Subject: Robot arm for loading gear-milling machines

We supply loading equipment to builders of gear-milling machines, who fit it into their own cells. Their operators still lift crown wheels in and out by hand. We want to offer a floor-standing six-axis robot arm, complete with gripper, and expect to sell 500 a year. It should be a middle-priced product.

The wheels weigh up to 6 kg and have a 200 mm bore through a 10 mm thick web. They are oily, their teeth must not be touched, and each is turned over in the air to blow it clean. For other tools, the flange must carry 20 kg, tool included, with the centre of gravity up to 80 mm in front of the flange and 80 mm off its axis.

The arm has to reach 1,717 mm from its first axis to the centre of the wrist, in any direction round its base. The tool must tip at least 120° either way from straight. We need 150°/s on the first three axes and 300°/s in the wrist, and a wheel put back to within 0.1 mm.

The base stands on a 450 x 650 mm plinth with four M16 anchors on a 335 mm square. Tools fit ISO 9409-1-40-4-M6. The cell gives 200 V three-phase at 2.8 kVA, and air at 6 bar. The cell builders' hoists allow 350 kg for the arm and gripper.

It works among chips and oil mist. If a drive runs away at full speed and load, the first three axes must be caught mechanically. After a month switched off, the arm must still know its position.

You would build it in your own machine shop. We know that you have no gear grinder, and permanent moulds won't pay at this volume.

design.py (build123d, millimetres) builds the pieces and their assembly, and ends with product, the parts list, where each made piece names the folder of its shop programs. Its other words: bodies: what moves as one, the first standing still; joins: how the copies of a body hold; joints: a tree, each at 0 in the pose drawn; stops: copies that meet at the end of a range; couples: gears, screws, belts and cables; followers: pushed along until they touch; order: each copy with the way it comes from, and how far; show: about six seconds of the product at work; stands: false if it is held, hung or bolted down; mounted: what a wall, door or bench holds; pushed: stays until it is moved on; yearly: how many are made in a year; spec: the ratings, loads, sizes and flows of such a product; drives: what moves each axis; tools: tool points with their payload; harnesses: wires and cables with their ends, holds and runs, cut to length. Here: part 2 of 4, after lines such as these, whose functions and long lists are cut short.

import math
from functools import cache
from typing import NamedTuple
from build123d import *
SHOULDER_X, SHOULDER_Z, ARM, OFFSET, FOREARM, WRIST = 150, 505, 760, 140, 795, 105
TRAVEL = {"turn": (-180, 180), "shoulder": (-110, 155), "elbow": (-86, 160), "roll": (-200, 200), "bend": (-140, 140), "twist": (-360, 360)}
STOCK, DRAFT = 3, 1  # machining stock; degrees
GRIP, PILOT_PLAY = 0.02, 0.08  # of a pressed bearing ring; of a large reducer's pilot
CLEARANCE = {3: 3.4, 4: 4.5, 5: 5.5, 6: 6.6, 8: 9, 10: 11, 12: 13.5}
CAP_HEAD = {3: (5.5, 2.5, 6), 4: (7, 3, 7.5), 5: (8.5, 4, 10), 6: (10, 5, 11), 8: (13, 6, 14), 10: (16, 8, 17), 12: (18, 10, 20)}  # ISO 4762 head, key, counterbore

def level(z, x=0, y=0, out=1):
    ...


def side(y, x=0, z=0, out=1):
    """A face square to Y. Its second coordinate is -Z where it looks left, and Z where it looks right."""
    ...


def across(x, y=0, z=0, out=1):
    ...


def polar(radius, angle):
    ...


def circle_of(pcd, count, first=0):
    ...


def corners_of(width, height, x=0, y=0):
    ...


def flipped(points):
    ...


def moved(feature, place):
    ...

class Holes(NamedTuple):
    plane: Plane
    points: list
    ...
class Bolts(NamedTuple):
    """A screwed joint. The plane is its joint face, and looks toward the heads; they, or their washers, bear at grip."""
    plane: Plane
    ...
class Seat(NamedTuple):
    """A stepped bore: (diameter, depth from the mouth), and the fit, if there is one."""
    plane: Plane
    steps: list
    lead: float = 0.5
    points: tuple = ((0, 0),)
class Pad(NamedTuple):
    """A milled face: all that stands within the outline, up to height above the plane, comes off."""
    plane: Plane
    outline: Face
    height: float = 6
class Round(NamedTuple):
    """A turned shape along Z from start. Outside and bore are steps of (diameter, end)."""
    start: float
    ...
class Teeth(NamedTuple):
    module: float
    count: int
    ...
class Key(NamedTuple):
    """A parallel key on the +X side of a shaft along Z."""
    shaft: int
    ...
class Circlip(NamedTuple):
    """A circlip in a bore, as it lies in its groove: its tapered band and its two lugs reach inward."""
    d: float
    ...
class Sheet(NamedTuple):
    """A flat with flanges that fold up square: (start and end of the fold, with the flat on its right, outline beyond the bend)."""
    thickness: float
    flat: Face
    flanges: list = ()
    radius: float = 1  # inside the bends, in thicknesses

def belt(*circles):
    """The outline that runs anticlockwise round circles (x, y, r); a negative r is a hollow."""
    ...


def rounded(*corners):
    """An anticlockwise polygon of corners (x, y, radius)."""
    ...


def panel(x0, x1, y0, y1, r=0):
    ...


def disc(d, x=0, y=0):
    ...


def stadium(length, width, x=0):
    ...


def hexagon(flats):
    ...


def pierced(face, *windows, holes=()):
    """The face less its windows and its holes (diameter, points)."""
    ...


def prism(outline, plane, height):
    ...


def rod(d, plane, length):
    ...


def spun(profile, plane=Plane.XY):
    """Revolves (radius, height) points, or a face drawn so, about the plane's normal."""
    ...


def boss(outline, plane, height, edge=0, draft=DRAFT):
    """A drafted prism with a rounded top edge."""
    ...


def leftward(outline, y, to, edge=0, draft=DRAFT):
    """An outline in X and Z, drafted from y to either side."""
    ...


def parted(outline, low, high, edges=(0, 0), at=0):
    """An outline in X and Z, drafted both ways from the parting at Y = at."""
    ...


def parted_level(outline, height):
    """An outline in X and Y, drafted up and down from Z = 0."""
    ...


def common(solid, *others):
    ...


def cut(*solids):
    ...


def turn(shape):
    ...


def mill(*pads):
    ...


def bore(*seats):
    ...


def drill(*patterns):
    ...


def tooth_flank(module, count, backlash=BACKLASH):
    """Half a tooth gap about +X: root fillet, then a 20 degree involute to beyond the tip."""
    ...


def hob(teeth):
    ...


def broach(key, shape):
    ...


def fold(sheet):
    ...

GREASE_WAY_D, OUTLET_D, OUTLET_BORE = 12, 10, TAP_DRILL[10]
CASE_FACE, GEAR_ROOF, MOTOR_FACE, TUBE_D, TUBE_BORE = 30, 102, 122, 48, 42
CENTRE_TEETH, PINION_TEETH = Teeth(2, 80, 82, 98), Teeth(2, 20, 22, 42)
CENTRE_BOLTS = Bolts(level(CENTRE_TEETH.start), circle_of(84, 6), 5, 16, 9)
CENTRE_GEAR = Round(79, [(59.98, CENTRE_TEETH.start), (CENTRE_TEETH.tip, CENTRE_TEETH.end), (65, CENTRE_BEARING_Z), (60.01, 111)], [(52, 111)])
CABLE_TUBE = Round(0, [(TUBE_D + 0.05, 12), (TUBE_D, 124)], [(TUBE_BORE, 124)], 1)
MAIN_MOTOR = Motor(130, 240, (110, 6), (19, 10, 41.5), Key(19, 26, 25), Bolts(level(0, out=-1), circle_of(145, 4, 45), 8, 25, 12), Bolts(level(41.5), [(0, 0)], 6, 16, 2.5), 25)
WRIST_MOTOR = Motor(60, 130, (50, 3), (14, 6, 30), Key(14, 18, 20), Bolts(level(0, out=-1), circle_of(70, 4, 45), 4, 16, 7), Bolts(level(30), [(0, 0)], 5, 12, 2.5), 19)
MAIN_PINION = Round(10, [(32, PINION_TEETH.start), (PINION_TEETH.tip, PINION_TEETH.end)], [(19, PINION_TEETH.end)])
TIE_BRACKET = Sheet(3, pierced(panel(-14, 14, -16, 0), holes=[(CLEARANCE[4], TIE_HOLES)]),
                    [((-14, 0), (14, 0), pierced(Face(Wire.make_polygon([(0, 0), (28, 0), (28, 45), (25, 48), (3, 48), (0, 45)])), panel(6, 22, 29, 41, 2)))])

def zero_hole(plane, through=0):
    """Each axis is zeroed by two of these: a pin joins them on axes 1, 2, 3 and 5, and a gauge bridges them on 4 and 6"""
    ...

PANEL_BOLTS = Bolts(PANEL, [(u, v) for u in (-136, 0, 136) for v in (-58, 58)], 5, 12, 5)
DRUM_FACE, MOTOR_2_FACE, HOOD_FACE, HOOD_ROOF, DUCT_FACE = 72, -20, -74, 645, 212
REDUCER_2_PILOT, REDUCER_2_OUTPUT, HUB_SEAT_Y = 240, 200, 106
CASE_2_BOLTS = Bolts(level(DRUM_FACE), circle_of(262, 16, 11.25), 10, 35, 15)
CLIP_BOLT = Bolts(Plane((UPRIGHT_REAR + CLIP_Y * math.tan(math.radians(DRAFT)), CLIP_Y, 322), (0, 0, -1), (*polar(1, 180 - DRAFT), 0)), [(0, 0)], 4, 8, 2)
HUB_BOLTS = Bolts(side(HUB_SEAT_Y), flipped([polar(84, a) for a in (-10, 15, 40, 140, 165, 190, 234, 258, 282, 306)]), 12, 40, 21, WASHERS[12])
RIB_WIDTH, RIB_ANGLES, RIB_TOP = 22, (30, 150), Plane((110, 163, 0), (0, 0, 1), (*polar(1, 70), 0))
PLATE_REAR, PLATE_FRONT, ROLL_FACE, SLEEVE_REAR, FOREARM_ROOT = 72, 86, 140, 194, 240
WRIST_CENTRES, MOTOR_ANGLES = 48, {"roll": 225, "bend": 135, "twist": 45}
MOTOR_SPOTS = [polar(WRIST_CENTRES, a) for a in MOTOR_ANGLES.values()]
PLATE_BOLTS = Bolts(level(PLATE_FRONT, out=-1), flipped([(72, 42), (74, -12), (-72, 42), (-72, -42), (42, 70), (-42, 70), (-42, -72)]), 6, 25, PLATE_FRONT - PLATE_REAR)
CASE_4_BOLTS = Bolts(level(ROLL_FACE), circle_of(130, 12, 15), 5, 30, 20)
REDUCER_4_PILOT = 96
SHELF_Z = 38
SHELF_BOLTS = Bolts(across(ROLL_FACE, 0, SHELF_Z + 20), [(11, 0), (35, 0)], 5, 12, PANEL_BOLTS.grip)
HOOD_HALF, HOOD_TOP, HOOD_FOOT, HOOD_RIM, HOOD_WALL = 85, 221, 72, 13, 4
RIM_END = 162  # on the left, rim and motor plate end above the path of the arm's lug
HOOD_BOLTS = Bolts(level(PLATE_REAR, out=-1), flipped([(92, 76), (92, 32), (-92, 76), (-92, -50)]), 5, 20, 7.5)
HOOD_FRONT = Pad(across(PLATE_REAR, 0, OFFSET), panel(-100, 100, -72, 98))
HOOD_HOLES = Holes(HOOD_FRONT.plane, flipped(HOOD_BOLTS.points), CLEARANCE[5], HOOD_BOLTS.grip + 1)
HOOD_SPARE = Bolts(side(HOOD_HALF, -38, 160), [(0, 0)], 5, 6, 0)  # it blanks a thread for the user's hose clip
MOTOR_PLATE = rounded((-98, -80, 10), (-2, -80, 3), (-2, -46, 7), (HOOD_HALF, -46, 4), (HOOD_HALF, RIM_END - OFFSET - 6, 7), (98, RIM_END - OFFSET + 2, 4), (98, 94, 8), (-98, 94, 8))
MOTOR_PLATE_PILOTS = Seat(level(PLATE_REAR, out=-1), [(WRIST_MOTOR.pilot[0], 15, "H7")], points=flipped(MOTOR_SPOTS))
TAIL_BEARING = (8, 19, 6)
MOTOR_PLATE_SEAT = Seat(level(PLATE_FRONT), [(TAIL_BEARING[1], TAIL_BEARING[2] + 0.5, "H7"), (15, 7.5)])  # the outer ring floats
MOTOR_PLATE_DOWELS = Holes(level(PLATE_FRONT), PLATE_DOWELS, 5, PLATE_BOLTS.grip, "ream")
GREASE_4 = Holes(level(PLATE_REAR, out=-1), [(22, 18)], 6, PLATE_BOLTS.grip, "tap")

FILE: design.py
MOTOR_PLATE_HOLES = [PLATE_BOLTS.clear(), HOOD_BOLTS.tapped(PLATE_BOLTS.grip), GREASE_4,
                     GREASE_4._replace(d=4, points=[(x + u, y + v) for x, y in flipped(MOTOR_SPOTS) for u, v in WRIST_MOTOR.bolts.points])]


def make_motor_plate():
    with BuildPart() as plate:
        extrude(level(PLATE_REAR) * MOTOR_PLATE, PLATE_BOLTS.grip)
        bore(MOTOR_PLATE_PILOTS, MOTOR_PLATE_SEAT)
        drill(MOTOR_PLATE_DOWELS, *MOTOR_PLATE_HOLES)
    return plate.part


@cache
def motor_cover_body():
    shell = rounded((-108, HOOD_FOOT, 10), (PLATE_REAR + 30, HOOD_FOOT, 10), (PLATE_REAR + 30, HOOD_TOP, 10), (-92, HOOD_TOP, 20), (-133, 192, 14))
    shell = common(parted(shell, -HOOD_HALF, HOOD_HALF, (7, 7)), prism(panel(-200, PLATE_REAR - 2, -100, 100), Plane.XY, 300))
    rim = lambda foot: panel(PLATE_REAR - 9, PLATE_REAR + 4, foot, HOOD_TOP + HOOD_RIM + 1)
    return shell.fuse(parted(rim(HOOD_FOOT - 1), -HOOD_HALF - HOOD_RIM, HOOD_HALF + 1), leftward(rim(RIM_END), 0, HOOD_HALF + HOOD_RIM))


@cache
def motor_cover_room():
    inside = rounded((-99, HOOD_FOOT - 22, 8), (PLATE_REAR + 25, HOOD_FOOT - 22, 8), (PLATE_REAR + 25, HOOD_TOP - HOOD_WALL, 8), (-91, HOOD_TOP - HOOD_WALL, 16), (-128, 190, 10))
    notch = leftward((disc(232) & panel(-96, 96, HOOD_FOOT - 14, 130)).faces()[0], 0, 110)
    return parted(inside, HOOD_WALL - HOOD_HALF, HOOD_HALF - HOOD_WALL, (4, 4)).fuse(notch)


def make_motor_cover():
    with BuildPart() as cover:
        add(motor_cover_body())
        cut(motor_cover_room())
        mill(HOOD_FRONT)
        drill(HOOD_HOLES, HOOD_SPARE.tapped(HOOD_WALL))
    return cover.part


OUTPUT_4_BOLTS = Bolts(level(SLEEVE_REAR), circle_of(100, 12), 5, 30, 21)
FOREARM_BOLTS = Bolts(level(FOREARM_ROOT), circle_of(122, 12, 15), 6, 20, 9)
FOREARM_PILOT, SHAFT_SEAL = 84, (20, 32, 7)
ROLL_SLEEVE = Round(SLEEVE_REAR, [(136, FOREARM_ROOT), (FOREARM_PILOT - 0.03, FOREARM_ROOT + 5)], [(70, SLEEVE_REAR + 5), (26, SLEEVE_REAR + 8), (SHAFT_SEAL[1], SLEEVE_REAR + 16), (74, FOREARM_ROOT + 5)], 1)
SLEEVE_ZERO = zero_hole(side(ROLL_SLEEVE.outer[0][0] / 2, 0, SLEEVE_REAR + 14))


def make_roll_sleeve():
    with BuildPart() as sleeve:
        turn(ROLL_SLEEVE)
        drill(OUTPUT_4_BOLTS.clear(FOREARM_ROOT - SLEEVE_REAR), FOREARM_BOLTS.tapped(), SLEEVE_ZERO)
    return sleeve.part


# ---------------------------------------------------------------- forearm, drawn about the wrist centre
ROOT_X, BARREL_R, BEND_FACE, TRUNNION_END = FOREARM_ROOT - FOREARM, 31, -30, 54
AXIS_5 = side(0, out=-1).location
# The neck is waisted to 40 so that the wrist bends its full 140 degrees
NECK = [(-132, -46, 46, 46, 2), (-120, -45.5, 45.5, 45.5, 2), (-108, -44.5, 44, 43, 2.1), (-99, -42.5, 40, 35, 2.3), (-90, -39, 37, 22, 2.5),
        (-80, -34, 36, 20, 2.6), (-68, -30, 35, 20, 2.6), (-54, -27, 34, 20, 2.6), (-40, -26, 33, 20, 2.6), (-26, -26, 32, 20, 2.6), (-12, -26, 31, 20, 2.6)]  # x, right, left, half height, fullness
NECK_CORE_R, NECK_WALL = 12.5, 4
SHIM = 0.5  # nominal; chosen at assembly, the shims under reducer 5 and at both cross shafts set the three bevel meshes
CASE_5_BOLTS = Bolts(level(-BEND_FACE - SHIM), circle_of(96, 10), 5, 20, 11 + SHIM)
BEND_SHIM = Sheet(SHIM, pierced(disc(108), disc(57), holes=[(CLEARANCE[5], CASE_5_BOLTS.points)]))
SHAFT_BEARING, CROSS_BEARING, CHEEK_BEARING = (20, 32, 7), (10, 22, 6), (30, 42, 7)
SHAFT_BEARING_X, CROSS_BEARINGS_Y, CHEEK_BEARING_Y = -49, (15, 44), 42
# The outer rings of the shaft and cross bearings slide in by hand, and are held between a shoulder and a circlip
NOSE_CLIP, CROSS_CLIP = Circlip(33.7, 1.2, 3.2, 5.4), Circlip(23, 1, 2.5, 4.2)  # DIN 472 32 and 22
NOSE_CLIP_X, CROSS_CLIP_Y = SHAFT_BEARING_X + 2 * SHAFT_BEARING[2], CROSS_BEARINGS_Y[1] + CROSS_BEARING[2] + SHIM
PINION_SCREW_X = -29.5
FOREARM_REAR = Pad(across(ROOT_X, out=-1), panel(-70, 70, -70, 70))
FOREARM_COLLAR = Pad(across(ROOT_X + FOREARM_BOLTS.grip), pierced(disc(140), disc(111)), 8)
FOREARM_RIGHT = Pad(side(BEND_FACE + SHIM, out=-1), disc(114))
FOREARM_LEFT = [Pad(side(TRUNNION_END), disc(44)), Pad(side(CHEEK_BEARING_Y), pierced(disc(60), disc(CHEEK_BEARING[0] + 0.01)), 15), Pad(side(37), pierced(disc(66), disc(34)), 6)]
FOREARM_SEAT = Seat(FOREARM_REAR.plane, [(FOREARM_PILOT, 6, "H7")])
NOSE_PLUG_D, NOSE_PLUG_X = 35, 22
NOSE_RELIEF = (28, NOSE_PLUG_X - SHAFT_BEARING_X + 1.5)  # it leaves a shoulder for the outer ring only
NOSE_SEATS = [Seat(across(BARREL_R + 1), [(NOSE_PLUG_D, BARREL_R + 1 - NOSE_PLUG_X, "H7")], 0), Seat(across(NOSE_PLUG_X), [(SHAFT_BEARING[1], NOSE_PLUG_X - SHAFT_BEARING_X, "H7"), NOSE_RELIEF])]
BEND_SEAT = Seat(FOREARM_RIGHT.plane, [(56, 4, "H7"), (46, 22)])
TRUNNION_SEAT = Seat(side(TRUNNION_END), [(CROSS_BEARING[1], TRUNNION_END - CROSS_BEARINGS_Y[0] + SHIM, "H7"), (20, 46)])
FOREARM_HOLES = Holes(FOREARM_REAR.plane, FOREARM_BOLTS.points, CLEARANCE[6], FOREARM_BOLTS.grip + 2)
CASE_5_HOLES = [moved(CASE_5_BOLTS, AXIS_5).tapped(through)._replace(points=[p for p in CASE_5_BOLTS.points if (p[0] > -40) == bool(through)]) for through in (10, 0)]
POST_PADS, BRACKET_PAD = [(-499, 55), (-238, 50)], level(49, -164)
BRACKET_BOLTS = Bolts(BRACKET_PAD, [(0, -6), (0, 6)], 4, 12, PANEL_BOLTS.grip)
POST_HOLES = [Holes(level(z, x), [(0, 0)], 6, 12, "tap") for x, z in POST_PADS]
SPARE_THREAD = Holes(Plane((-142, *polar(46.6, 27)), (1, 0, 0), (0, *polar(1, 27))), [(0, 0)], 6, 7, "tap", False)  # for the user's clips
FLUTES = [Pad(side(s * 42, -175, out=s), stadium(66, 13), 8) for s in (1, -1)]
# Grease goes in under the barrel, and out on the neck, where a key also reaches the bevel pinion's set screw
NOSE_PORTS = [Holes(level(2 - BARREL_R, out=-1), [(0, 0)], 6, 13.5, "tap"), Holes(level(NECK[-1][3], PINION_SCREW_X), [(0, 0)], 6, 4.5, "tap")]
BEND_ZERO_X = -31
FOREARM_ZERO = zero_hole(side(36, BEND_ZERO_X))._replace(depth=13, sink=(8, 5))


def neck_section(x, right, left, half, fullness):
    middle, wide = (left + right) / 2, (left - right) / 2
    reach = lambda c, s: (abs(c) ** fullness + abs(s) ** fullness) ** (-1 / fullness)
    points = [Vector(x, middle + wide * c * reach(c, s), half * s * reach(c, s)) for c, s in circle_of(2, 16, 11.25)]
    return Wire([Edge.make_spline(points, periodic=True, parameters=list(range(17)))])


def clip_groove(clip, plane):
    return rod(clip.d, plane, clip.groove[1])


def neck_scoop():
    """It lets the tool fold back. Its flat floor leaves a full wall over the core."""
    swing = Rot(0, TRAVEL["bend"][0], 0) * spun(rounded((30, 70, 4), (51.5, 83, 4), (51.5, 170, 4), (30, 170, 4)), across(0))
    scoop = common(swing, prism(panel(-200, 0, -60, 60), level(NECK_CORE_R + NECK_WALL), 200))
    return scoop.fillet(3, scoop.faces().sort_by(Axis.Z)[0].edges())


@cache
def forearm_body():
    tube = spun([(0, ROOT_X - 6), (68, ROOT_X - 6), (68, ROOT_X + 9.5), (57, ROOT_X + 12), (55, ROOT_X + 16), (53, ROOT_X + 80), (46.5, -139), (48, -136), (48, -130), (44, -125), (0, -125)], across(0))
    tube = common(tube, parted_level(panel(ROOT_X - 3.5, 0, -80, 80), 80))
    head = spun([(0, -36), (55, -36), (55, -24), (52, -21), (BARREL_R + 1, -18.5), (BARREL_R, -17), (BARREL_R, 33), (BARREL_R - 3, 36), (18, 38.5), (17.5, 60), (0, 60)], side(0))
    head = common(head, parted_level(panel(-70, 70, BEND_FACE - STOCK, TRUNNION_END + 2), 70))
    head = head.cut(boss(disc(18), NOSE_PORTS[0].plane.offset(3).reverse(), 3, draft=20))
    pads = [boss(disc(26), level(z - 6, x), 6, draft=20) for x, z in POST_PADS] + [boss(disc(26), BRACKET_PAD.offset(-6), 6, draft=20)]
    return tube.fuse(Solid.make_loft([neck_section(*row) for row in NECK]), head, *pads).cut(neck_scoop(), Rot(180, 0, 0) * neck_scoop())


@cache
def forearm_room():
    return spun([(0, ROOT_X - 40), (39, ROOT_X - 40), (39, ROOT_X + 12), (46, ROOT_X + 30), (41, -230), (35, -205), (34, -140), (NECK_CORE_R, -102), (NECK_CORE_R, 75), (0, 75)], across(0))


def make_forearm():
    with BuildPart() as forearm:
        add(forearm_body())
        cut(forearm_room())
        mill(FOREARM_REAR, FOREARM_COLLAR, FOREARM_RIGHT, *FOREARM_LEFT, *FLUTES)
        bore(FOREARM_SEAT, *NOSE_SEATS, BEND_SEAT, TRUNNION_SEAT)
        cut(clip_groove(CROSS_CLIP, side(CROSS_CLIP_Y)), clip_groove(NOSE_CLIP, across(NOSE_CLIP_X)))
        drill(FOREARM_HOLES, *CASE_5_HOLES, *POST_HOLES, BRACKET_BOLTS.tapped(), SPARE_THREAD, *NOSE_PORTS, FOREARM_ZERO)
    return forearm.part


def make_bend_shim():
    with BuildPart() as shim:
        fold(BEND_SHIM)
    return shim.part


# ---------------------------------------------------------------- wrist: X runs along the tool
CHEEK_IN, CHEEK_OUT, GEAR_FLOOR, CAP_RIM, CAP_FLOOR, CAP_OUT, TWIST_FACE = 39, 72, 55, 43, 70, 82, 84
CROSS_TEETH = Teeth(1.5, 19, 56, 64)
CROSS_X = 2 * CROSS_TEETH.module * CROSS_TEETH.count
AXIS_6 = across(0).location
CHEEK_HALF = 40
CHEEK = stadium(134, 2 * CHEEK_HALF, 21)
WRIST_COVER_BOLTS = Bolts(side(CHEEK_OUT), [(-40, 0), (82, 0), *[(x, s * z) for x, z in ((-24, 29), (21, 34), (66, 29)) for s in (1, -1)]], 4, 10, 3)
WRIST_COVER = Sheet(WRIST_COVER_BOLTS.grip, pierced(CHEEK, holes=[(CLEARANCE[4], WRIST_COVER_BOLTS.points), (CLEARANCE[6], [(BEND_ZERO_X, 0)])]))
# Three screws and two dowels take the bend torque from the cap into the body
LUG_FACE, LUG_REAR, LUG_HALF = 51, 58, 33
CAP_BOLTS = Bolts(level(LUG_FACE), [(67, -24), (71, 0), (67, 24)], 8, 30, 16)
LUG_DOWELS = Holes(level(LUG_FACE), [(66, -12), (66, 12)], 6, 10, "ream", False)
OUTPUT_5_BOLTS = Bolts(level(CAP_FLOOR), circle_of(48, 8), 6, 16, 5.5)
REDUCER_6_D, REDUCER_6_PILOT = 100, 66
REDUCER_6_EARS, REDUCER_6_CHAMFER = panel(-49.5, 49.5, -34, 34, 5.5), 4  # between the ears, the case's rear edge is chamfered to pass the neck
CASE_6_BOLTS = Bolts(level(TWIST_FACE), corners_of(88, 56), 5, 20, 12)
WRIST_LEFT, WRIST_RIGHT = Pad(side(CHEEK_OUT), panel(-48, 90, -42, 42)), Pad(side(-LUG_FACE, out=-1), panel(54, 90, -36, 36))
WRIST_FRONT = Pad(across(TWIST_FACE), rounded((-70, -54, 9), (51, -54, 9), (51, 54, 9), (-70, 54, 9)))
GEAR_POCKET = Pad(side(GEAR_FLOOR), belt((0, 0, 24), (CROSS_X, 0, 18.5)), CHEEK_OUT - GEAR_FLOOR)
CHEEK_SEAT = Seat(side(GEAR_FLOOR), [(CHEEK_BEARING[1] - GRIP, GEAR_FLOOR - CHEEK_BEARING_Y, "N7"), (38, 17)])
CROSS_SEAT = Seat(side(GEAR_FLOOR, CROSS_X), [(CROSS_BEARING[1], GEAR_FLOOR - CROSS_BEARINGS_Y[0] + SHIM, "H7"), (20, GEAR_FLOOR + 11)])
TWIST_SEAT = Seat(WRIST_FRONT.plane, [(REDUCER_6_PILOT, 7.5, "H7"), (51, 12), (21, TWIST_FACE - CROSS_X)])
IDLER_HOLE = Holes(side(GEAR_FLOOR, CROSS_X / 2), [(0, 0)], 8, GEAR_FLOOR - CHEEK_IN, "ream")
WRIST_ZERO = zero_hole(side(CHEEK_OUT, BEND_ZERO_X), CHEEK_OUT - CHEEK_IN)
WEDGE_NOSE, WEDGE_SLOPE = 14.5, 40.5  # the body's flanks lie along the neck at the ends of the bend
# Grease inlet and outlet of the spur gears' pocket, and of the second mitre pair; these two have flush plugs, as the neck comes close
CHEEK_PORTS = [Holes(level(s * CHEEK_HALF, x, 63, s), [(0, 0)], 6, 21, "tap") for x, s in ((42, -1), (4, 1))]
MITRE_PORTS = [Holes(Plane(Pos(CROSS_X, 0, 0) * Rot(a, 0, 0) * Rot(0, -WEDGE_SLOPE, 0) * Pos(14, 0, WEDGE_NOSE)), [(0, 0)], 6, 15, "tap") for a in (0, 180)]


def twist_outline():
    """Reducer 6 is round, with four ears for its screws."""
    return disc(REDUCER_6_D).fuse(REDUCER_6_EARS).faces()[0]


def wrist_wedge():
    return prism(belt((CROSS_X, 0, WEDGE_NOSE), (CROSS_X + 80, 0, WEDGE_NOSE + polar(80, WEDGE_SLOPE)[1])), side(-60), 120)


@cache
def wrist_body():
    cheek = common(prism(CHEEK, side(30), 50), parted_level(panel(-60, 100, CHEEK_IN, CHEEK_OUT + 2.5), 50))
    plan = rounded((38, -16, 2), (LUG_REAR, -16, 3), (LUG_REAR, -LUG_FACE - 2.5, 2), (TWIST_FACE + 2.5, -LUG_FACE - 2.5, 2), (TWIST_FACE + 2.5, 56, 2), (38, 56, 2))
    wedge = common(wrist_wedge(), prism(twist_outline(), across(0), 100))
    lug = prism(panel(LUG_REAR - 1, 100, -LUG_HALF, LUG_HALF, 9), side(-58), 30)
    return cheek.fuse(common(wedge.fuse(lug), parted_level(plan, 50)))


def make_wrist_body():
    with BuildPart() as body:
        add(wrist_body())
        mill(WRIST_LEFT, WRIST_RIGHT, WRIST_FRONT, GEAR_POCKET)
        bore(CHEEK_SEAT, CROSS_SEAT, TWIST_SEAT)
        cut(clip_groove(CROSS_CLIP, side(CROSS_CLIP_Y, CROSS_X)))
        drill(WRIST_COVER_BOLTS.tapped(), moved(CAP_BOLTS, AXIS_5).tapped(), moved(LUG_DOWELS, AXIS_5), moved(CASE_6_BOLTS, AXIS_6).tapped(), IDLER_HOLE, WRIST_ZERO, *CHEEK_PORTS, *MITRE_PORTS)
    return body.part


def make_wrist_cover():
    with BuildPart() as cover:
        fold(WRIST_COVER)
    return cover.part


# The cap is the wrist's right cheek, over reducer 5; it is drawn along AXIS_5
CAP_LUG_TOP, CAP_LUG_END = LUG_FACE + CAP_BOLTS.grip, 96
CAP_UNDER, CAP_JOINT = Pad(level(CAP_RIM, out=-1), panel(-66, 100, -66, 66)), Pad(level(LUG_FACE, out=-1), panel(LUG_REAR - 1, 110, -46, 46, 9), LUG_FACE - CAP_RIM)
CAP_LUG = Pad(level(CAP_LUG_TOP), (panel(28, 112, -54, 54, 9) - disc(126)).faces().sort_by(SortBy.AREA)[-1], 4)
CAP_DOWELS = LUG_DOWELS._replace(plane=CAP_JOINT.plane, depth=10.5)
STAY_BOLTS = Bolts(level(CAP_LUG_TOP), [(87, -11), (87, 11)], 5, 12, 3)
CAP_ZERO = zero_hole(across(CAP_LUG_END, 0, LUG_FACE + 8))  # its mate is the flange's dowel
CAP_CLIP_BOLT = CLIP_BOLT._replace(plane=Plane((0, 36, CAP_OUT), (0, 1, 0), (0, 0, 1)))
CAP_SEAT = Seat(CAP_UNDER.plane, [(110, 7), (92, CAP_FLOOR - CAP_RIM), (30, CAP_FLOOR - CAP_RIM + 3, "H7")])


@cache
def wrist_cap_body():
    rim = level(CAP_RIM - 2)
    lug = rounded(*[(x, s * y, 6) for s in (-1, 1) for x, y in ((36, LUG_HALF), (80, LUG_HALF), (CAP_LUG_END, 18))[::-s]])
    return boss(disc(127), rim, CAP_OUT - CAP_RIM + 2, 12, 3).fuse(boss(lug, rim, CAP_LUG_TOP - CAP_RIM + 4))


def make_wrist_cap():
    with BuildPart() as cap:
        add(wrist_cap_body())
        mill(CAP_UNDER, CAP_JOINT, CAP_LUG)
        bore(CAP_SEAT)
        drill(OUTPUT_5_BOLTS.clear(CAP_OUT - CAP_FLOOR), CAP_BOLTS.clear(), CAP_DOWELS, STAY_BOLTS.tapped(), CAP_ZERO, CAP_CLIP_BOLT.tapped())
    return cap.part


# ---------------------------------------------------------------- gears and shafts

def spur_gear(shape, teeth, key=None, *holes):
    with BuildPart() as gear:
        turn(shape)
        hob(teeth)
        if key:
            broach(key, shape)
        drill(*holes)
    return gear.part


def plain(shape, *holes, key=None):
    with BuildPart() as piece:
        turn(shape)
        if key:
            mill(key.seat)
        drill(*holes)
    return piece.part


CENTRE_GEAR_HOLES = CENTRE_BOLTS.clear(CENTRE_TEETH.end - CENTRE_TEETH.start)


def make_centre_gear():
    return spur_gear(CENTRE_GEAR, CENTRE_TEETH, None, CENTRE_GEAR_HOLES)


def make_main_pinion():
    return spur_gear(MAIN_PINION, PINION_TEETH, MAIN_MOTOR.key)


def make_cable_tube():
    return plain(CABLE_TUBE)


# Inside the elbow housing, along AXIS_4: three wheels in a row, each with a pinion on its motor
WHEEL_TEETH = {"roll": Teeth(1.5, 40, 112, 122), "bend": Teeth(1.5, 34, 101, 109), "twist": Teeth(1.5, 34, 88, 96)}
WRIST_PINION_TEETH = {axis: Teeth(t.module, round(2 * WRIST_CENTRES / t.module) - t.count, t.start - PLATE_REAR, t.end - PLATE_REAR) for axis, t in WHEEL_TEETH.items()}
ROLL_WHEEL_BOLTS = Bolts(level(124, out=-1), circle_of(42, 6), 3, 16, 8.5)
WHEELS = {"roll": Round(112, [(WHEEL_TEETH["roll"].tip, 122), (50, 124), (33.98, 127)], [(SHAFT_BEARING[1] - GRIP, 119), (28, 127)], 0.3),
          "bend": Round(101, [(WHEEL_TEETH["bend"].tip, 109), (24, 111)], [(18, 111)], 0.3),
          "twist": Round(PLATE_FRONT + 0.5, [(13, 88), (WHEEL_TEETH["twist"].tip, 96)], [(8.02, 96)], 0.3)}
WHEEL_KEYS = {"bend": Key(18, 106, 8), "twist": Key(8, 91, 8)}
WHEEL_CLOCKS = {**MOTOR_ANGLES, "twist": MOTOR_ANGLES["bend"]}  # the bend pinion slides in through the twist wheel's gaps
FRONT_CLOCKS = {"bend": 90, "twist": 180}  # at the wrist, the pinion's set screw looks to the grease outlet, and the mitre's pin to reducer 5's bore


def wrist_pinion_blank(axis):
    teeth, (d, start, end) = WRIST_PINION_TEETH[axis], WRIST_MOTOR.shaft
    seat = end + 0.5
    if teeth.end < seat:
        return Round(start, [(25, teeth.start), (teeth.tip, teeth.end), (25, seat)], [(d, seat)], 0.3)
    return Round(start, [(25, teeth.start), (teeth.tip, teeth.end)], [(d, seat), (20, teeth.end)], 0.3)


def make_roll_pinion():
    return spur_gear(wrist_pinion_blank("roll"), WRIST_PINION_TEETH["roll"], WRIST_MOTOR.key)


def make_bend_pinion():
    return spur_gear(wrist_pinion_blank("bend"), WRIST_PINION_TEETH["bend"], WRIST_MOTOR.key)


def make_twist_pinion():
    return spur_gear(wrist_pinion_blank("twist"), WRIST_PINION_TEETH["twist"], WRIST_MOTOR.key)


ROLL_WHEEL_HOLES = ROLL_WHEEL_BOLTS.clear(12)


def make_roll_wheel():
    return spur_gear(WHEELS["roll"], WHEEL_TEETH["roll"], None, ROLL_WHEEL_HOLES)


def make_bend_wheel():
    return spur_gear(WHEELS["bend"], WHEEL_TEETH["bend"], WHEEL_KEYS["bend"])


def make_twist_wheel():
    return spur_gear(WHEELS["twist"], WHEEL_TEETH["twist"], WHEEL_KEYS["twist"])


class Bevel(NamedTuple):
    """A stock bevel gear along Z, its cone's apex at the origin."""
    module: float
    count: int
    mate: int
    width: float
    hub: float
    back: float
    bores: list  # diameter, depth from the back
    pin: tuple  # diameter, distance from the apex


MITRE = Bevel(1, 18, 18, 4, 12.5, 15, [(6, 12)], (2, 12.8))
BEVEL_PINION = Bevel(1.25, 22, 33, 6.5, 22, -NOSE_CLIP_X, [(16, 14), (12, 24)], (3, -PINION_SCREW_X))
BEVEL_WHEEL = Bevel(1.25, 33, 22, 6.5, 20, 25, [(10, 16)], (3, 20.5))


def pin_hole(bevel, shaft, z):
    return Holes(across(shaft / 2, 0, z), [(0, 0)], bevel.pin[0], shaft)


# Both long shafts are located at the wrist and float at the elbow, as the forearm grows more with heat.
# The twist shaft's front bearing is shut between the bevel pinion and the end of the bend shaft.
NOSE_BEARING, NEEDLE_BEARING = (8, 16, 5), (10, 14, 14)
NOSE_SPACER_Z = FOREARM - BEVEL_PINION.back + BEVEL_PINION.bores[0][1]
NOSE_BEARING_Z = NOSE_SPACER_Z - NOSE_BEARING[2]
# The bend shaft is pressed into the bend tube, and traps a sealed needle bearing at the middle of the twist shaft. The two run to 5100 rpm, and first whirl at 6600.
NEEDLE_Z, SPIGOT_D, SPIGOT_LENGTH = 420, 18, 22
SPIGOT_Z = NEEDLE_Z + NEEDLE_BEARING[2] + 0.5
SPLICE_Z = SPIGOT_Z + SPIGOT_LENGTH
BEND_TUBE = Round(98, [(17.99, 99.7), (17, 101), (17.99, 111), (19.99, SLEEVE_REAR + 20), (22, SPLICE_Z)], [(12, NEEDLE_Z), (NEEDLE_BEARING[1], SPIGOT_Z - 0.5), (SPIGOT_D, SPLICE_Z)], 0.3)
BEND_SHAFT = Round(SPIGOT_Z, [(SPIGOT_D + 0.03, SPLICE_Z), (22, FOREARM + SHAFT_BEARING_X), (20.01, FOREARM - BEVEL_PINION.back), (15.97, NOSE_BEARING_Z)], [(12, NOSE_BEARING_Z)], 0.3)
BEND_SHAFT_FLAT = Pad(Plane((7.5, 0, FOREARM - BEVEL_PINION.pin[1]), (0, 0, 1), (1, 0, 0)), panel(-2.5, 2.5, -8, 8, 2.2), 1)
TWIST_SHAFT = Round(WHEELS["twist"].start - TAIL_BEARING[2], [(8.005, 96), (9.99, NOSE_BEARING_Z), (8.005, FOREARM - MITRE.back), (5.99, FOREARM - 7.5)], edge=0.2)
TWIST_SHAFT_PIN = moved(pin_hole(MITRE, 6, FOREARM - MITRE.pin[1]), Rot(0, 0, FRONT_CLOCKS["twist"] - WHEEL_CLOCKS["twist"]))
CROSS_SHAFT = Round(7.5, [(5.99, CROSS_BEARINGS_Y[0]), (10.005, CROSS_BEARINGS_Y[0] + CROSS_BEARING[2]), (13, CROSS_BEARINGS_Y[1]), (10.005, 63.5)], edge=0.3)
CROSS_KEY, CROSS_SHAFT_PIN, CROSS_BOLT = Key(10, 57.5, 8), pin_hole(MITRE, 6, MITRE.pin[1]), Bolts(level(63.5), [(0, 0)], 4, 8, 1.5)
CROSS_SPACER, CROSS_SPACER_Y = (10.05, 13, 2.5), CROSS_BEARINGS_Y[1] + CROSS_BEARING[2]  # it runs inside the circlip's lugs
CROSS_GEAR = Round(CROSS_SPACER_Y + CROSS_SPACER[2], [(16, CROSS_TEETH.start), (CROSS_TEETH.tip, CROSS_TEETH.end)], [(10.02, CROSS_TEETH.end)], 0.3)
# The idler runs on needles between two hardened washers; its axle is pressed into the cheek, and the cover backs its head
THRUST_WASHER, IDLER_BEARING, IDLER_PLAY = (10.04, 24, 1), (10, 14, 10), 0.1
IDLER_Y = GEAR_FLOOR + THRUST_WASHER[2] + IDLER_PLAY
IDLER_TEETH = CROSS_TEETH._replace(start=IDLER_Y, end=IDLER_Y + IDLER_BEARING[2])
IDLER = Round(IDLER_Y, [(IDLER_TEETH.tip, IDLER_TEETH.end)], [(IDLER_BEARING[1], IDLER_TEETH.end)], 0.3)
THRUST_WASHERS_Y = (GEAR_FLOOR, IDLER_TEETH.end + IDLER_PLAY)
IDLER_AXLE = Round(CHEEK_IN + 1, [(IDLER_HOLE.d + 0.03, GEAR_FLOOR), (9.99, THRUST_WASHERS_Y[1] + THRUST_WASHER[2]), (18, CHEEK_OUT - 0.5)], edge=0.3)


def make_bend_tube():
    return plain(BEND_TUBE, key=WHEEL_KEYS["bend"])


def make_bend_shaft():
    with BuildPart() as shaft:
        turn(BEND_SHAFT)
        mill(BEND_SHAFT_FLAT)
    return shaft.part


def make_twist_shaft():
    return plain(TWIST_SHAFT, TWIST_SHAFT_PIN, key=WHEEL_KEYS["twist"])


def make_cross_shaft():
    return plain(CROSS_SHAFT, CROSS_SHAFT_PIN, CROSS_BOLT.tapped(), key=CROSS_KEY)


def make_cross_gear():
    return spur_gear(CROSS_GEAR, CROSS_TEETH, CROSS_KEY)


def make_idler():
    return spur_gear(IDLER, IDLER_TEETH)


def make_idler_axle():
    return plain(IDLER_AXLE)


# ---------------------------------------------------------------- flange and tool: Z runs out from the flange's face
# Tool flange to ISO 9409-1-40-4-M6
FLANGE_D = 80
FLANGE = Round(-8, [(FLANGE_D, -5), (49.98, 0)], [(25, 0)])
FLANGE_BOLTS = Bolts(level(FLANGE.start), circle_of(72, 12, 15), 3, 8, 3)
TOOL_BOLTS = Bolts(level(0), circle_of(40, 4, 45), 6, 50, 43)
FLANGE_DOWEL = Holes(level(0), [(20, 0)], 6, -FLANGE.start, "ream")
FLANGE_HOLES = [FLANGE_BOLTS.clear(), TOOL_BOLTS.tapped(-FLANGE.start), FLANGE_DOWEL]
UNION_END, GRIPPER_TOP, GRIPPER_END, JAW_END, JAW_R, JAW_STROKE = 45, 78, 138, 143, 32, (-10, 20)
SPACER = Round(UNION_END, [(16, 64)], [(CLEARANCE[6], 64)])
GRIPPER_PLATE = Round(SPACER.outer[0][1], [(158, GRIPPER_TOP - 4), (150, GRIPPER_TOP)], [(40, GRIPPER_TOP)], 1)
SPACER_BOLTS = Bolts(level(UNION_END), circle_of(94, 6, 30), 6, 30, 23)
GRIPPER_BOLTS = Bolts(level(GRIPPER_TOP), circle_of(80, 3, 60), 8, 60, 50)
LEAD_HOLES = Holes(level(GRIPPER_TOP), circle_of(114, 3, 60), 14, GRIPPER_TOP - GRIPPER_PLATE.start)  # an M8 plug passes
GRIPPER_PLATE_HOLES = [SPACER_BOLTS.clear(GRIPPER_TOP - UNION_END)._replace(depth=LEAD_HOLES.depth), GRIPPER_BOLTS.tapped(LEAD_HOLES.depth), LEAD_HOLES]
FINGER_WIDTH, FINGER_HEIGHT, TIP_BACK, TIP_FACE, GRIP_PIN_X = 20, 59, 37, 45, 58
FINGER = rounded((-14, 0, 1), (14, 0, 1), (14, 33, 6.5), (44, TIP_BACK, 6.5), (70, TIP_BACK, 1), (70, TIP_FACE, 1), (35, TIP_FACE, 6.5), (35, FINGER_HEIGHT, 1), (-14, FINGER_HEIGHT, 1))
FINGER_BOLTS = Bolts(level(0), [(-7, 0), (7, 0)], 6, 40, 29)
FINGER_HOLES, GRIP_PIN_HOLE = FINGER_BOLTS.clear(FINGER_HEIGHT), Holes(level(TIP_FACE, GRIP_PIN_X), [(0, 0)], 10, TIP_FACE - TIP_BACK, "ream")
CENTRING_SLEEVE = (6.4, 9.02, 4)  # two are pressed into each finger, and locate it on its jaw
JAW_SEATS, FINGER_SEATS = (Seat(level(0, out=s), [(d, CENTRING_SLEEVE[2] / 2 + spare, "H7")], 0.3, FINGER_BOLTS.points) for s, d, spare in ((1, 9.03, 0.2), (-1, 9, 0)))
# Pilot, collar and lip of the hardened pin: a crown wheel's 10 thick web seats on the collar, the land grips its bore, and the lip lies under it
GRIP_PIN = Round(TIP_BACK + 0.5, [(GRIP_PIN_HOLE.d - 0.01, TIP_FACE), (32, TIP_FACE + 3), (24, TIP_FACE + 16)])
GRIP_GROOVES = [(d, TIP_FACE + 3, TIP_FACE + 3 + width) for d, width in ((16, 10.5), (15, 2))]  # land, undercut
GRIP_PIN_WASHER = (5.3, 15, 1.2)  # ISO 7093
GRIP_PIN_BOLT = Bolts(level(GRIP_PIN.start, out=-1), [(0, 0)], 5, 10, 0.5, GRIP_PIN_WASHER)


def make_flange():
    return plain(FLANGE, *FLANGE_HOLES)


def make_spacer():
    return plain(SPACER)


def make_gripper_plate():
    return plain(GRIPPER_PLATE, *GRIPPER_PLATE_HOLES)


def make_finger():
    with BuildPart() as finger:
        extrude(Plane.XZ * FINGER, FINGER_WIDTH / 2, both=True)
        drill(FINGER_HOLES, GRIP_PIN_HOLE)
        bore(FINGER_SEATS)
    return finger.part


def make_grip_pin():
    with BuildPart() as pin:
        turn(GRIP_PIN)
        cut(*[spun(panel(d / 2, d, start, end)) for d, start, end in GRIP_GROOVES])
        drill(GRIP_PIN_BOLT.tapped())
    return pin.part


# ---------------------------------------------------------------- sheet metal

def sheet_piece(sheet, *holes):
    with BuildPart() as piece:
        fold(sheet)
        drill(*holes)
    return piece.part


# Connector plate, drawn on PANEL
PANEL_T = PANEL_BOLTS.grip
USER_SOCKET, AIR_INLETS, HATCH_U = (-72, -20), [(-108, -20), (-108, 20)], -12
SOCKETS = {"Power": (104, 103, 0), "Signal": (51, 70, 180)}  # place, hole pitch of the size 16 B and 6 B housings, and turn: the levers look away from each other
SOCKET_BOLTS = Bolts(level(PANEL_T), [p for u, pitch, _ in SOCKETS.values() for p in corners_of(32, pitch, u)], 4, 8, 4)
HATCH_BOLTS = Bolts(level(PANEL_T), corners_of(58, 90, HATCH_U), 4, 6, 2)
CONNECTOR_PLATE = Sheet(PANEL_T, pierced(panel(-144, 144, -66, 66, 4), *[panel(u - 17.5, u + 17.5, 8.5 - pitch / 2, pitch / 2 - 8.5, 2) for u, pitch, _ in SOCKETS.values()], panel(HATCH_U - 25, HATCH_U + 25, -43, 43, 6),
                                         holes=[(CLEARANCE[5], PANEL_BOLTS.points), (12.3, [USER_SOCKET, *AIR_INLETS])]))
BOARD_SIZE, BOARD_T, BOARD_AT, STANDOFF = (44, 50), 1.6, (HATCH_U, -15), 10
BOARD_HOLES, PACK_HOLES = [(-17.5, -20.5), (17.5, 20.5)], [(HATCH_U - 20, 28), (HATCH_U + 20, 28)]
BOARD = Pos(*BOARD_AT, PANEL_T - STANDOFF) * Rot(180, 0, 0)
STANDOFFS = [(BOARD_AT[0] + u, BOARD_AT[1] - v) for u, v in BOARD_HOLES]
HATCH_SCREWS = Bolts(level(PANEL_T), STANDOFFS + PACK_HOLES, 3, 6, HATCH_BOLTS.grip)
BOARD_BOLTS = Bolts(level(0), BOARD_HOLES, 3, 6, BOARD_T)
BATTERY_HATCH = Sheet(HATCH_BOLTS.grip, pierced(panel(HATCH_U - 35, HATCH_U + 35, -51, 51, 3), holes=[(CLEARANCE[4], HATCH_BOLTS.points), (CLEARANCE[3], HATCH_SCREWS.points)]))

# The shelf under axis 4 carries the air outlets and the user socket. Its X counts from the housing's front.
SHELF = Pos(ROLL_FACE, 0, SHELF_Z)
AIR_OUTLETS, USER_OUTLET = [(92, -72), (92, -48)], (62, -72)
HANGER_BOLT, HANGER_LENGTH = Bolts(level(0), [(82, -2)], 6, 12, PANEL_T), 65  # the hanger's clamp takes the hose's pull off the outlets
HOSE_SHELF = Sheet(PANEL_T, pierced(Face(Wire.make_polygon([(12.5, 0), (20, 0), (44, -86), (106, -86), (106, 24), (60, 46), (12.5, 46)])),
                                    holes=[(12.3, [USER_OUTLET, *AIR_OUTLETS]), (CLEARANCE[6], HANGER_BOLT.points)]),
                   [((12.5, 0), (12.5, 46), panel(0, 46, 0, 14.5))], 1.5)
SHELF_HOLES = moved(SHELF_BOLTS, SHELF.inverse()).clear()

# The stay keeps the feed-through's ring from turning; its fork is open, so the tool draws straight off. It is drawn along AXIS_5
STAY_PIN_X = 121
TORQUE_STAY = Sheet(STAY_BOLTS.grip, pierced((rounded((80, -18, 2), (132, -12, 3), (132, 12, 3), (80, 18, 2)) - stadium(30, 8.5, STAY_PIN_X + 9)).faces()[0], holes=[(CLEARANCE[5], STAY_BOLTS.points)]))

# Hose posts on the forearm: a guide on the rear one, and a clamp on the front one, turned to lead the conduit past the gripper
POSTS = [Plane((x, 0, z), (0, 1, 0), (0, 0, 1)) for x, z in POST_PADS]
POST = Round(0, [(18, 14)], [(CLEARANCE[6], 14)])
HOSE_D, HOSE_RISE, CLAMP_YAW = 17.8, 19, -35
GUIDE_D, GUIDE_RISE = 27, 24
# The bracket carries the conduit's end round to the far side of the wrist cap, clear of all that bends
BRACKET_EYE, BRACKET_REAR = (110, -110), -7.5
BRACKET_THREAD = Holes(level(PANEL_T), [BRACKET_EYE], 6, PANEL_T, "tap")
HOSE_BRACKET = Sheet(PANEL_T, pierced(rounded((10, 13, 8), (BRACKET_REAR, 13, 8), (BRACKET_REAR, -120, 40), (121, -120, 8), (121, -100, 8), (10, -100, 20)), holes=[(CLEARANCE[4], BRACKET_BOLTS.points)]))


def make_tie_bracket():
    return sheet_piece(TIE_BRACKET)


CONNECTOR_PLATE_HOLES = [SOCKET_BOLTS.tapped(PANEL_T), HATCH_BOLTS.tapped(PANEL_T)]


def make_connector_plate():
    return sheet_piece(CONNECTOR_PLATE, *CONNECTOR_PLATE_HOLES)


def make_battery_hatch():
    return sheet_piece(BATTERY_HATCH)


def make_hose_shelf():
    return sheet_piece(HOSE_SHELF, SHELF_HOLES)


def make_hose_bracket():
    return sheet_piece(HOSE_BRACKET, BRACKET_THREAD)


def make_torque_stay():
    return sheet_piece(TORQUE_STAY)


def make_hose_post():
    return plain(POST)


def make_battery_board():
    with BuildPart() as board:
        with BuildSketch():
            Rectangle(*BOARD_SIZE)
            with Locations(*BOARD_HOLES):
                Circle(1.6, mode=Mode.SUBTRACT)
        extrude(amount=BOARD_T)
    return board.part


# ---------------------------------------------------------------- bought parts

def solid(body, *more, less=(), holes=()):
    with BuildPart() as piece:
        add([body, *more])
        if less:
            cut(*less)
        drill(*holes)
    return piece.part


def stepped(start, outer, inner=(), edge=0):
    shape = Round(start, outer, inner, edge)
    return spun(shape.outside + shape.inside[::-1])


def ring(inner, outer, width, start=0):
    return solid(stepped(start, [(outer, start + width)], [(inner, start + width)]))


@cache
def screw(d, length):
    head, key, _ = CAP_HEAD[d]
    return solid(stepped(-length, [(d, 0), (head, d)], edge=0.1 * min(d, 5)), less=[prism(hexagon(key), level(0.45 * d), d)])


def bearing_inner(d, outside, width, race=0):
    land = d + 0.32 * (outside - d)
    return solid(ring(d, land, width), less=[ring(land - race, outside, width / 2, width / 4)] if race else ())


def bearing_outer(d, outside, width, race=0):
    """The outer ring with its balls; race: how far they reach into the inner ring, on the diameter."""
    land, shield = outside - 0.25 * (outside - d), d + 0.32 * (outside - d) + 0.1
    balls = [ring(shield - race, land, width / 2 - 0.1, width / 4 + 0.05)] if race else []
    return solid(stepped(0, [(outside, width)], [(land, 0.3), (shield, width - 0.3), (land, width)]), *balls)


RUBBER_GRIP = 0.2  # of a rubber-covered seal in its bore


def lip_seal(d, outside, width):
    r, big = d / 2, (outside + RUBBER_GRIP) / 2
    return solid(spun([(big, 0), (big, width), (r + 1, width), (r - 0.1, 2), (r + 1, 1), (r + 2, 1), (r + 2.5, width - 1.5), (big - 1.5, width - 1.5), (big - 1.5, 0)]))


def o_ring(d, cord):
    return solid(Solid.make_torus((d + cord) / 2, cord / 2))


def parallel_key(key):
    return solid(prism(stadium(key.length, key.width), key.floor, key.width))


def cross_pin(bevel):
    return solid(rod(bevel.pin[0], across(0.25 - bevel.hub / 2, 0, bevel.pin[1]), bevel.hub - 0.5))


def circlip(inner, outer, width):
    return solid(ring(inner, outer, width), less=[prism(panel(0, outer, -2, 2), Plane.XY, width)])


def bore_circlip(clip):
    r, taper = clip.d / 2, clip.band / 4
    band = prism(pierced(disc(clip.d), disc(clip.d - 2 * (clip.band - taper), taper)), Plane.XY, clip.thickness)
    lugs = common(ring(clip.d - 2 * clip.lug, clip.d, clip.thickness), prism(panel(0, r, -5.5, 5.5), Plane.XY, clip.thickness))
    eyes = [rod(clip.lug / 3, level(0, r - 0.65 * clip.lug, y), clip.thickness) for y in (-3.75, 3.75)]
    return solid(band, lugs, less=[prism(panel(0, r, -2, 2), Plane.XY, clip.thickness), *eyes])


def needle_bearing(d, outside, width):
    return ring(d + 0.03, outside + 0.05, width)


def bevel_gear(bevel, set_screw=False):
    m, cone = bevel.module, math.atan2(bevel.count, bevel.mate)
    along, normal = Vector(math.sin(cone), 0, math.cos(cone)), Vector(math.cos(cone), 0, -math.sin(cone))
    pitch = along * (m * math.hypot(bevel.count, bevel.mate) / 2)
    toe = 1 - bevel.width / pitch.length
    rim = [(p.X, p.Z) for p in ((pitch - normal * 1.6 * m) * toe, (pitch + normal * m) * toe, pitch + normal * m, pitch - normal * 2.2 * m)]
    virtual = bevel.count / math.cos(cone)
    flank = tooth_flank(m, virtual, 0.08 * m)
    gap = [pitch + normal * (x - m * virtual / 2) + (0, y * 1.03, 0) for x, y in flank + flipped(flank)[::-1]]
    gap = Solid.make_loft([Wire.make_polygon([p * k for p in gap]) for k in (toe - 0.12, 1.05)], ruled=True)
    with BuildPart() as gear:
        add(spun([(0, rim[0][1]), *rim, (bevel.hub / 2, rim[-1][1]), (bevel.hub / 2, bevel.back), (0, bevel.back)]))
        cut(*[Rot(0, 0, 360 * k / bevel.count) * gap for k in range(bevel.count)])
        bore(Seat(level(bevel.back), bevel.bores, 0))
        cut(rod(bevel.pin[0], across(bevel.hub, 0, bevel.pin[1], -1), bevel.hub * (1 if set_screw else 2)))
    return gear.part


def motor_sockets(motor):
    """Mouths of the power and the encoder socket."""
    if motor is WRIST_MOTOR:
        return [level(-motor.length - 1, x, 12, -1) for x in (-12, 12)]
    return [level(z - motor.length, x, 82) for x, z in ((-22, 52), (22, 40))]


def rotor_steps(motor, play=0):
    """Encoder disc, brake disc, magnet stack and front journal."""
    size, length, journal = motor.square, motor.length, motor.shaft[0] + 3
    steps = [(0.3 * size, -0.92, 1), (journal, -0.76, -1), (0.65 * size, -0.72, 1), (journal, -0.58, -1), (0.48 * size, -0.14, 1)]
    return round(-0.94 * length) - play, [*[(round(d) + play, round(z * length) + way * play) for d, z, way in steps], (journal + play, motor.shaft[1])]


def motor_case(motor):
    half, length, (pilot, spigot) = motor.square / 2, motor.length, motor.pilot
    waist = half * 0.36
    frame = Face(Wire.make_polygon([p for x, y in ((1, 1), (-1, 1), (-1, -1), (1, -1)) for p in [(x * half, y * waist), (x * waist, y * half)][::x * y]]))
    with BuildPart() as case:
        extrude(panel(-half, half, -half, half, half / 8), motor.bolts.grip, (0, 0, -1))
        add(rod(pilot - 0.03, Plane.XY, spigot))
        if motor is WRIST_MOTOR:
            extrude(frame, length, (0, 0, -1))
            add([rod(14, mouth, -3) for mouth in motor_sockets(motor)])
        else:
            extrude(frame, length - 90, (0, 0, -1))
            add(stepped(-length, [(100, 38 - length), (122, 91 - length)], edge=3))
            cut(ring(pilot - 3, pilot + 1, 2.7, 1.65))
            for mouth, d in zip(motor_sockets(motor), (23, 17)):
                add([rod(d, mouth, -34), prism(panel(-d / 2 + 1, d / 2 - 1, -45, 0), mouth.offset(-14), -18)])
        cut(stepped(*rotor_steps(motor, 0.1)))
        drill(motor.bolts.clear())
    return case.part


def motor_rotor(motor):
    start, steps = rotor_steps(motor)
    return plain(Round(start, [*steps, (motor.shaft[0] - 0.01, motor.shaft[2])], edge=0), motor.end_bolt.tapped(), key=motor.key)


PILOT_RING_Z = 7  # the O-ring's middle, from a reducer's flange


def hollow_case(reducer):
    pilot, z, run = reducer.pilot - PILOT_PLAY, CASE_FACE + PILOT_RING_Z, reducer.output + 0.1
    outer = [(reducer.flange, CASE_FACE), (pilot, z - 2), (reducer.pilot - 5, z + 2), (pilot, CASE_FACE + 13), (reducer.pilot - 8, 56)]
    return solid(stepped(7, outer, [(run, 14), (run - 16, 49), (run, 56)], 0.5), holes=[reducer.case_bolts.clear(CASE_FACE - 7)])


def hollow_carrier(reducer):
    d = reducer.output
    outer = [(d - PILOT_PLAY, 13.9), (d - 16, 49.1), (d, 56), (d - 16, 70)]
    return solid(stepped(0, outer, [(TUBE_D, 12), (70.1, 30), (78.1, 50), (70.1, 70)], 0.5),
                 holes=[reducer.output_bolts.tapped(), Holes(reducer.output_bolts.plane, reducer.grease_ways, GREASE_WAY_D, 70)])


def hollow_input():
    return solid(stepped(13, [(70, 30.1), (78, 49.9), (70, 71), (96, CENTRE_TEETH.start)], [(52, 78.5), (60, CENTRE_TEETH.start)]), holes=[CENTRE_BOLTS.tapped(11)])


def shoulder_case():
    pilot, z = REDUCER_2_PILOT - PILOT_PLAY, DRUM_FACE - PILOT_RING_Z
    outer = [(226, DRUM_FACE - 13), (pilot, z - 2), (REDUCER_2_PILOT - 5, z + 2), (pilot, DRUM_FACE), (286, 99)]
    return solid(stepped(26, outer, [(200.1, 40), (184.1, 86), (200.1, 99)], 0.5), holes=[CASE_2_BOLTS.clear(99 - DRUM_FACE)])


def shoulder_carrier():
    return solid(stepped(12, [(190, 26), (200, 39.9), (184, 86.1), (REDUCER_2_OUTPUT - PILOT_PLAY, HUB_SEAT_Y)], [(40.2, HUB_SEAT_Y)], 0.5),
                 holes=[moved(HUB_BOLTS, side(0).location.inverse()).tapped(), Holes(level(HUB_SEAT_Y), circle_of(168, 3, RIB_ANGLES[0]), GREASE_WAY_D, 94, sink=(22, 10))])


INPUT_GEAR_BOLT = MAIN_MOTOR.end_bolt._replace(length=80, grip=66.5)


def shoulder_input():
    blank, key = Round(10, [(40, 80), (30, 108)], [(19, 42), (CLEARANCE[6], 108)]), MAIN_MOTOR.key
    with BuildPart() as gear:
        turn(blank)
        broach(key, Round(blank.start, blank.inner[:1]))
    return gear.part


def roll_case():
    return solid(stepped(ROLL_FACE - 5, [(REDUCER_4_PILOT - 0.03, ROLL_FACE), (142, 166)], [(62, 144), (110.1, 150), (116.1, 160), (110.1, 166)], 0.5), holes=[CASE_4_BOLTS.clear(166 - ROLL_FACE)])


def roll_output():
    outer = [(110, 150.1), (116, 159.9), (110, 166.5), (119, SLEEVE_REAR), (69.97, SLEEVE_REAR + 4)]
    return solid(stepped(144.5, outer, [(50.1, 160), (70.1, 176), (50.1, SLEEVE_REAR + 4)], 0.5), holes=[OUTPUT_4_BOLTS.tapped()])


def roll_input():
    return solid(stepped(124, [(50, 160.1), (70, 175.9), (50, 192)], [(34, 192)]), holes=[ROLL_WHEEL_BOLTS.tapped()])


def bend_case():
    return solid(stepped(27, [(55.97, -BEND_FACE), (108, 47), (85, 68)], [(14.1, 38), (70.1, 54), (76.1, 62), (70.1, 68)], 0.4), holes=[CASE_5_BOLTS.clear(47 + BEND_FACE + SHIM)])


def bend_output():
    return solid(stepped(38.5, [(70, 54.1), (76, 61.9), (70, CAP_FLOOR), (29.98, CAP_FLOOR + 2.5)], [(61.1, 52), (0, CAP_FLOOR + 2.5)], 0.4), holes=[OUTPUT_5_BOLTS.tapped()])


def bend_input():
    return solid(stepped(12, [(9.99, BEVEL_WHEEL.back), (14, 38.1), (61, 51.9)]), holes=[pin_hole(BEVEL_WHEEL, 10, BEVEL_WHEEL.pin[1])])


# Reducer 6 is built round the flat gear set of size 25: 27 Nm rated, 69 Nm peak. Only its cup lies in the wrist body, fixed by the boss; the input shaft runs through
# that in two bearings. Wave generator and circular spline lie ahead of the joint face, and the spline is the output and the inner ring of the crossed roller bearing.
GENERATOR_D, CUP_D, SPLINE_D, ROLLERS_D, SET_LENGTH, SPLINE_WIDTH = 61, 62, 85, 91, 17, 7
CUP_X, CASE_6_END = 77, 100
SET_END = CUP_X + SET_LENGTH
SPLINE_X, OUTPUT_6_FACE = SET_END - SPLINE_WIDTH, WRIST + FLANGE.start
FLANGE_PLACE = Pos(0, 0, WRIST)
OUTPUT_6_HOLES = moved(FLANGE_BOLTS, FLANGE_PLACE).tapped()


def twist_case():
    run, rim = SPLINE_D + 0.1, REDUCER_6_D / 2
    room = stepped(CUP_X + 1.7, [(CUP_D + 1, SPLINE_X - 0.5), (run, SPLINE_X + 1), (ROLLERS_D + 0.1, SET_END), (run, OUTPUT_6_FACE + 0.3), (FLANGE_D + 1, CASE_6_END)])
    with BuildPart() as case:
        add(stepped(CROSS_X + MITRE.back + 0.5, [(50, CUP_X), (REDUCER_6_PILOT - 0.02, TWIST_FACE), (REDUCER_6_D, CASE_6_END)], edge=0.4))
        cut(spun([(rim - REDUCER_6_CHAMFER, TWIST_FACE), (rim, TWIST_FACE), (rim, TWIST_FACE + REDUCER_6_CHAMFER)]))
        extrude(level(TWIST_FACE) * REDUCER_6_EARS, CASE_6_BOLTS.grip)
        cut(room)
        add(stepped(CUP_X, [(40, CUP_X + 2.5), (CUP_D, SET_END)], [(0, CUP_X + 3), (GENERATOR_D + 0.1, SET_END)]))
        add(rod(24, level(CUP_X), SPLINE_X - CUP_X))
        cut(rod(10.1, level(CROSS_X), SPLINE_X - CROSS_X), rod(19.1, level(SPLINE_X - 12), 10))
        drill(CASE_6_BOLTS.clear(CASE_6_END - TWIST_FACE))
    return case.part


def twist_output():
    outer = [(SPLINE_D, SPLINE_X + 1.1), (ROLLERS_D, SET_END - 0.1), (SPLINE_D, OUTPUT_6_FACE), (24.98, OUTPUT_6_FACE + 2)]
    return solid(stepped(SPLINE_X, outer, [(CUP_D + 0.1, SET_END + 1), (0, OUTPUT_6_FACE + 2)], 0.3), holes=[OUTPUT_6_HOLES])


def twist_input():
    steps = [(5.99, CROSS_X + MITRE.back), (10, SPLINE_X - 11.9), (19, SPLINE_X - 2.1), (10, SPLINE_X + 0.7), (GENERATOR_D, SET_END)]
    return solid(stepped(CROSS_X + 7.5, steps), holes=[pin_hole(MITRE, 6, CROSS_X + MITRE.pin[1])])


# Rotary feed-through, two air ways and four contacts. Its ring is drawn in the wrist's frame.
RING_PORTS = [across(112, y, z, -1) for y, z in ((-72, 36), (-72, 58), (-58, 47))]
ROTOR_PORTS = [level(UNION_END, *p) for p in circle_of(98, 3, 60)]
GRIPPER_PORTS = [level(GRIPPER_END - 18, *p, -1) for p in LEAD_HOLES.points]


def union_ring():
    return solid(AXIS_6 * FLANGE_PLACE * stepped(-3, [(96, 36.8)], [(FLANGE_D + 2, 0), (62.1, 10), (70.1, 26), (62.1, 36.8)], 1), rod(8, side(-46, STAY_PIN_X, out=-1), 27),
                 prism(rounded((-78, 29, 5), (-20, 22, 2), (-20, 40, 2), (-60, 65, 5), (-78, 65, 5)), across(122), 14).cut(rod(90, across(100), 50)), *[rod(11, p, -12) for p in RING_PORTS])
